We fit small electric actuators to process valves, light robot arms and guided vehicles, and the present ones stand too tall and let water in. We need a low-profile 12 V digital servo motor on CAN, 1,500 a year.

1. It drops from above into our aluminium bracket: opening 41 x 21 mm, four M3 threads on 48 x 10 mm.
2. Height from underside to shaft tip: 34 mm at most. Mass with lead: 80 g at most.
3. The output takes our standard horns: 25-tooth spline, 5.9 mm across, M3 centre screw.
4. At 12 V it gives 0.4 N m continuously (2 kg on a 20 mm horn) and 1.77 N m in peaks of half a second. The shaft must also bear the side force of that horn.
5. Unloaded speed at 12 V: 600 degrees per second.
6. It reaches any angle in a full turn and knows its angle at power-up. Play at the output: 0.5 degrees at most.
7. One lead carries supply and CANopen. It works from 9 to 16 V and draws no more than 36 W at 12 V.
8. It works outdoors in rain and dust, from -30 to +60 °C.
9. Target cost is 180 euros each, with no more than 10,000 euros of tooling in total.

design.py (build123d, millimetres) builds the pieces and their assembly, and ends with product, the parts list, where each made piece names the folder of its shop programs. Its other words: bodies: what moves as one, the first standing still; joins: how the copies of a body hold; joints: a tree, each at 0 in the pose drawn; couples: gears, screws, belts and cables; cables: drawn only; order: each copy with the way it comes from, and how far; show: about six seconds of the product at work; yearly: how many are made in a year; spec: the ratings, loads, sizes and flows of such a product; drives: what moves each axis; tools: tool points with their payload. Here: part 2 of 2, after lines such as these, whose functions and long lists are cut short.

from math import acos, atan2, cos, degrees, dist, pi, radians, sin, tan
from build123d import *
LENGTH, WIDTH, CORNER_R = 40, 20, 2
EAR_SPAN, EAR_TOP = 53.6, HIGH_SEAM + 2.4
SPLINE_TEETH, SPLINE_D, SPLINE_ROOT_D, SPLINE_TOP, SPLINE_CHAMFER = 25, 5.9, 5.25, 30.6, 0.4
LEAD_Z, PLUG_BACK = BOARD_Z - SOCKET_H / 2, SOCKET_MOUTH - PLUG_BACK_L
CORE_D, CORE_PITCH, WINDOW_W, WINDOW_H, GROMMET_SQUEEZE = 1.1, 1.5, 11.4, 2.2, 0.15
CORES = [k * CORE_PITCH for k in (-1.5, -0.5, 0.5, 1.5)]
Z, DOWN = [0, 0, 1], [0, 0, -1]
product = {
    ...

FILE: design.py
    # Rails: VIN, 9 to 16 V and under 3 A, from the lead's red and black cores to poles 1 and 4 of J1; +3V3, 50 mA, from the board's regulator.
    # The supply is fused outside the servo; the board has a transient suppressor and a damped bulk capacitor, and the keyed plugs prevent reversal.
    # Motor: three half bridges of 30 V, 12 A MOSFETs, each on a dual 20 V push-pull gate driver, with 200 ns of dead time; the terminals are soldered
    # through the board at M1. Above 17 V the controller brakes through the low sides and feeds nothing back. No holding brake, no fan.
    # The shunt trips the controller's comparator at 3.35 A and ends each PWM pulse there: at 16 V and in a reversal too, current and torque go no higher.
    # The controller also shortens the pulses to hold the mean current from VIN to 2.9 A, 35 W at 12 V.
    # Stall: the controller sums the shunt's I2t into the winding's heat, on top of the can's temperature from the thermistor, and falls back to rated current after 1 s.
    # Output and rotor angle: two MA732 on +3V3 and SPI, each under its magnet; the rotor's is set to its 6 kHz filter, and lags under 0.2 deg in a start.
    # CAN high and low: the yellow and green cores to poles 2 and 3 of J1 and the transceiver. Stop: by bus command, heartbeat timeout or loss of VIN.
    "cables": [{"d": CORE_D, "finish": f"{colour} plastic", "through": [["case", [x, y, LEAD_Z], [-1, 0, 0]] for x in (PLUG_BACK, -LENGTH / 2)]}
               for y, colour in zip(CORES, ("red", "yellow", "green", "black"))],
    "order": [
        {"put": ["Middle body-1"]},
        {"put": ["Small bush-1", "Long bush-1", "Dowel-1", "Dowel-2"], "from": Z, "travel": 10},
        {"put": ["Deck bearing outer ring-1", "Deck bearing inner ring-1"], "from": Z, "travel": 6},
        {"put": ["Bearing outer ring-1", "Bearing inner ring-1"], "from": Z, "travel": 12},
        {"group": "motor", "steps": [
            {"put": ["Motor-1", "Motor rotor-1"]},
            {"put": ["Motor pinion-1"], "from": Z, "travel": 4},
            {"put": ["Rotor magnet-1", "Sensor pad-1"], "from": DOWN, "travel": 5}]},
        {"put": ["@motor"], "from": DOWN, "travel": 18},
        {"put": ["Motor screw-1", "Motor screw-2"], "from": Z, "travel": 8},
        {"group": "output", "steps": [
            {"put": ["Output gear-1"]},
            {"put": ["Magnet holder-1"], "from": DOWN, "travel": 5},
            {"put": ["Output magnet-1"], "from": DOWN, "travel": 4}]},
        {"put": ["@output"], "from": Z, "travel": 18},
        # Each gear is greased as it goes in, and the third is picked from three size classes for the last mesh's backlash
        {"group": "first gear", "steps": [{"put": ["First arbor-1"]}, {"put": ["First wheel-1"], "from": DOWN, "travel": 4}]},
        {"put": ["@first gear"], "from": Z, "travel": 16},
        {"group": "third gear", "steps": [{"put": ["Third arbor-1"]}, {"put": ["Third wheel-1"], "from": Z, "travel": 7}]},
        {"put": ["@third gear"], "from": Z, "travel": 21},
        {"group": "second gear", "steps": [{"put": ["Second arbor-1"]}, {"put": ["Second wheel-1"], "from": Z, "travel": 4}]},
        {"put": ["@second gear"], "from": Z, "travel": 16},
        {"group": "gear cover", "steps": [
            {"put": ["Gear cover-1"]},
            {"put": ["Shaft O-ring-1"], "from": DOWN, "travel": 10},
            {"put": ["Bearing outer ring-2", "Bearing inner ring-2"], "from": DOWN, "travel": 9},
            {"put": ["Roof bearing outer ring-1", "Roof bearing inner ring-1"], "from": DOWN, "travel": 8},
            {"put": ["Small bush-2", "Large bush-1", "Seam O-ring-2"], "from": DOWN, "travel": 8}]},
        {"put": ["@gear cover"], "from": Z, "travel": 14},
        {"group": "board", "steps": [{"put": ["Control board-1"]}, {"put": ["Socket-1"], "from": DOWN, "travel": 4}]},
        {"put": ["@board"], "from": DOWN, "travel": 5},
        {"put": ["Board screw-1", "Board screw-2"], "from": DOWN, "travel": 7},
        {"group": "bottom cover", "steps": [{"put": ["Bottom cover-1"]}, {"put": ["Gap pad-1", "Seam O-ring-1"], "from": Z, "travel": 6}]},
        {"put": ["@bottom cover"], "from": DOWN, "travel": 7},
        {"put": [f"Case screw-{k}" for k in (1, 2, 3, 4)], "from": Z, "travel": 32},
        {"put": ["Lead plug-1", "Lead grommet-1"], "from": [-1, 0, 0], "travel": 12},
        {"group": "port", "steps": [{"put": ["Port screw-1"]}, {"put": ["Port O-ring-1"], "from": [0, 1, 0], "travel": 4}]},
        {"put": ["@port"], "from": [0, -1, 0], "travel": 6},
    ],
    "show": [
        {"move": {"output": 90}, "seconds": 1},
        {"move": {"output": -90}, "seconds": 1.2},
        {"move": {"output": 180}, "seconds": 1.4},
        {"move": {"output": -180}, "seconds": 1.6},
        {"move": {"output": 0}, "seconds": 1},
    ],
    "spec": {"size": [EAR_SPAN, WIDTH, SPLINE_TOP], "grams": 70.5, "volts": 12, "watts": 36, "loads": [{"joint": "output", "newton_metres": 1.77}]},
}
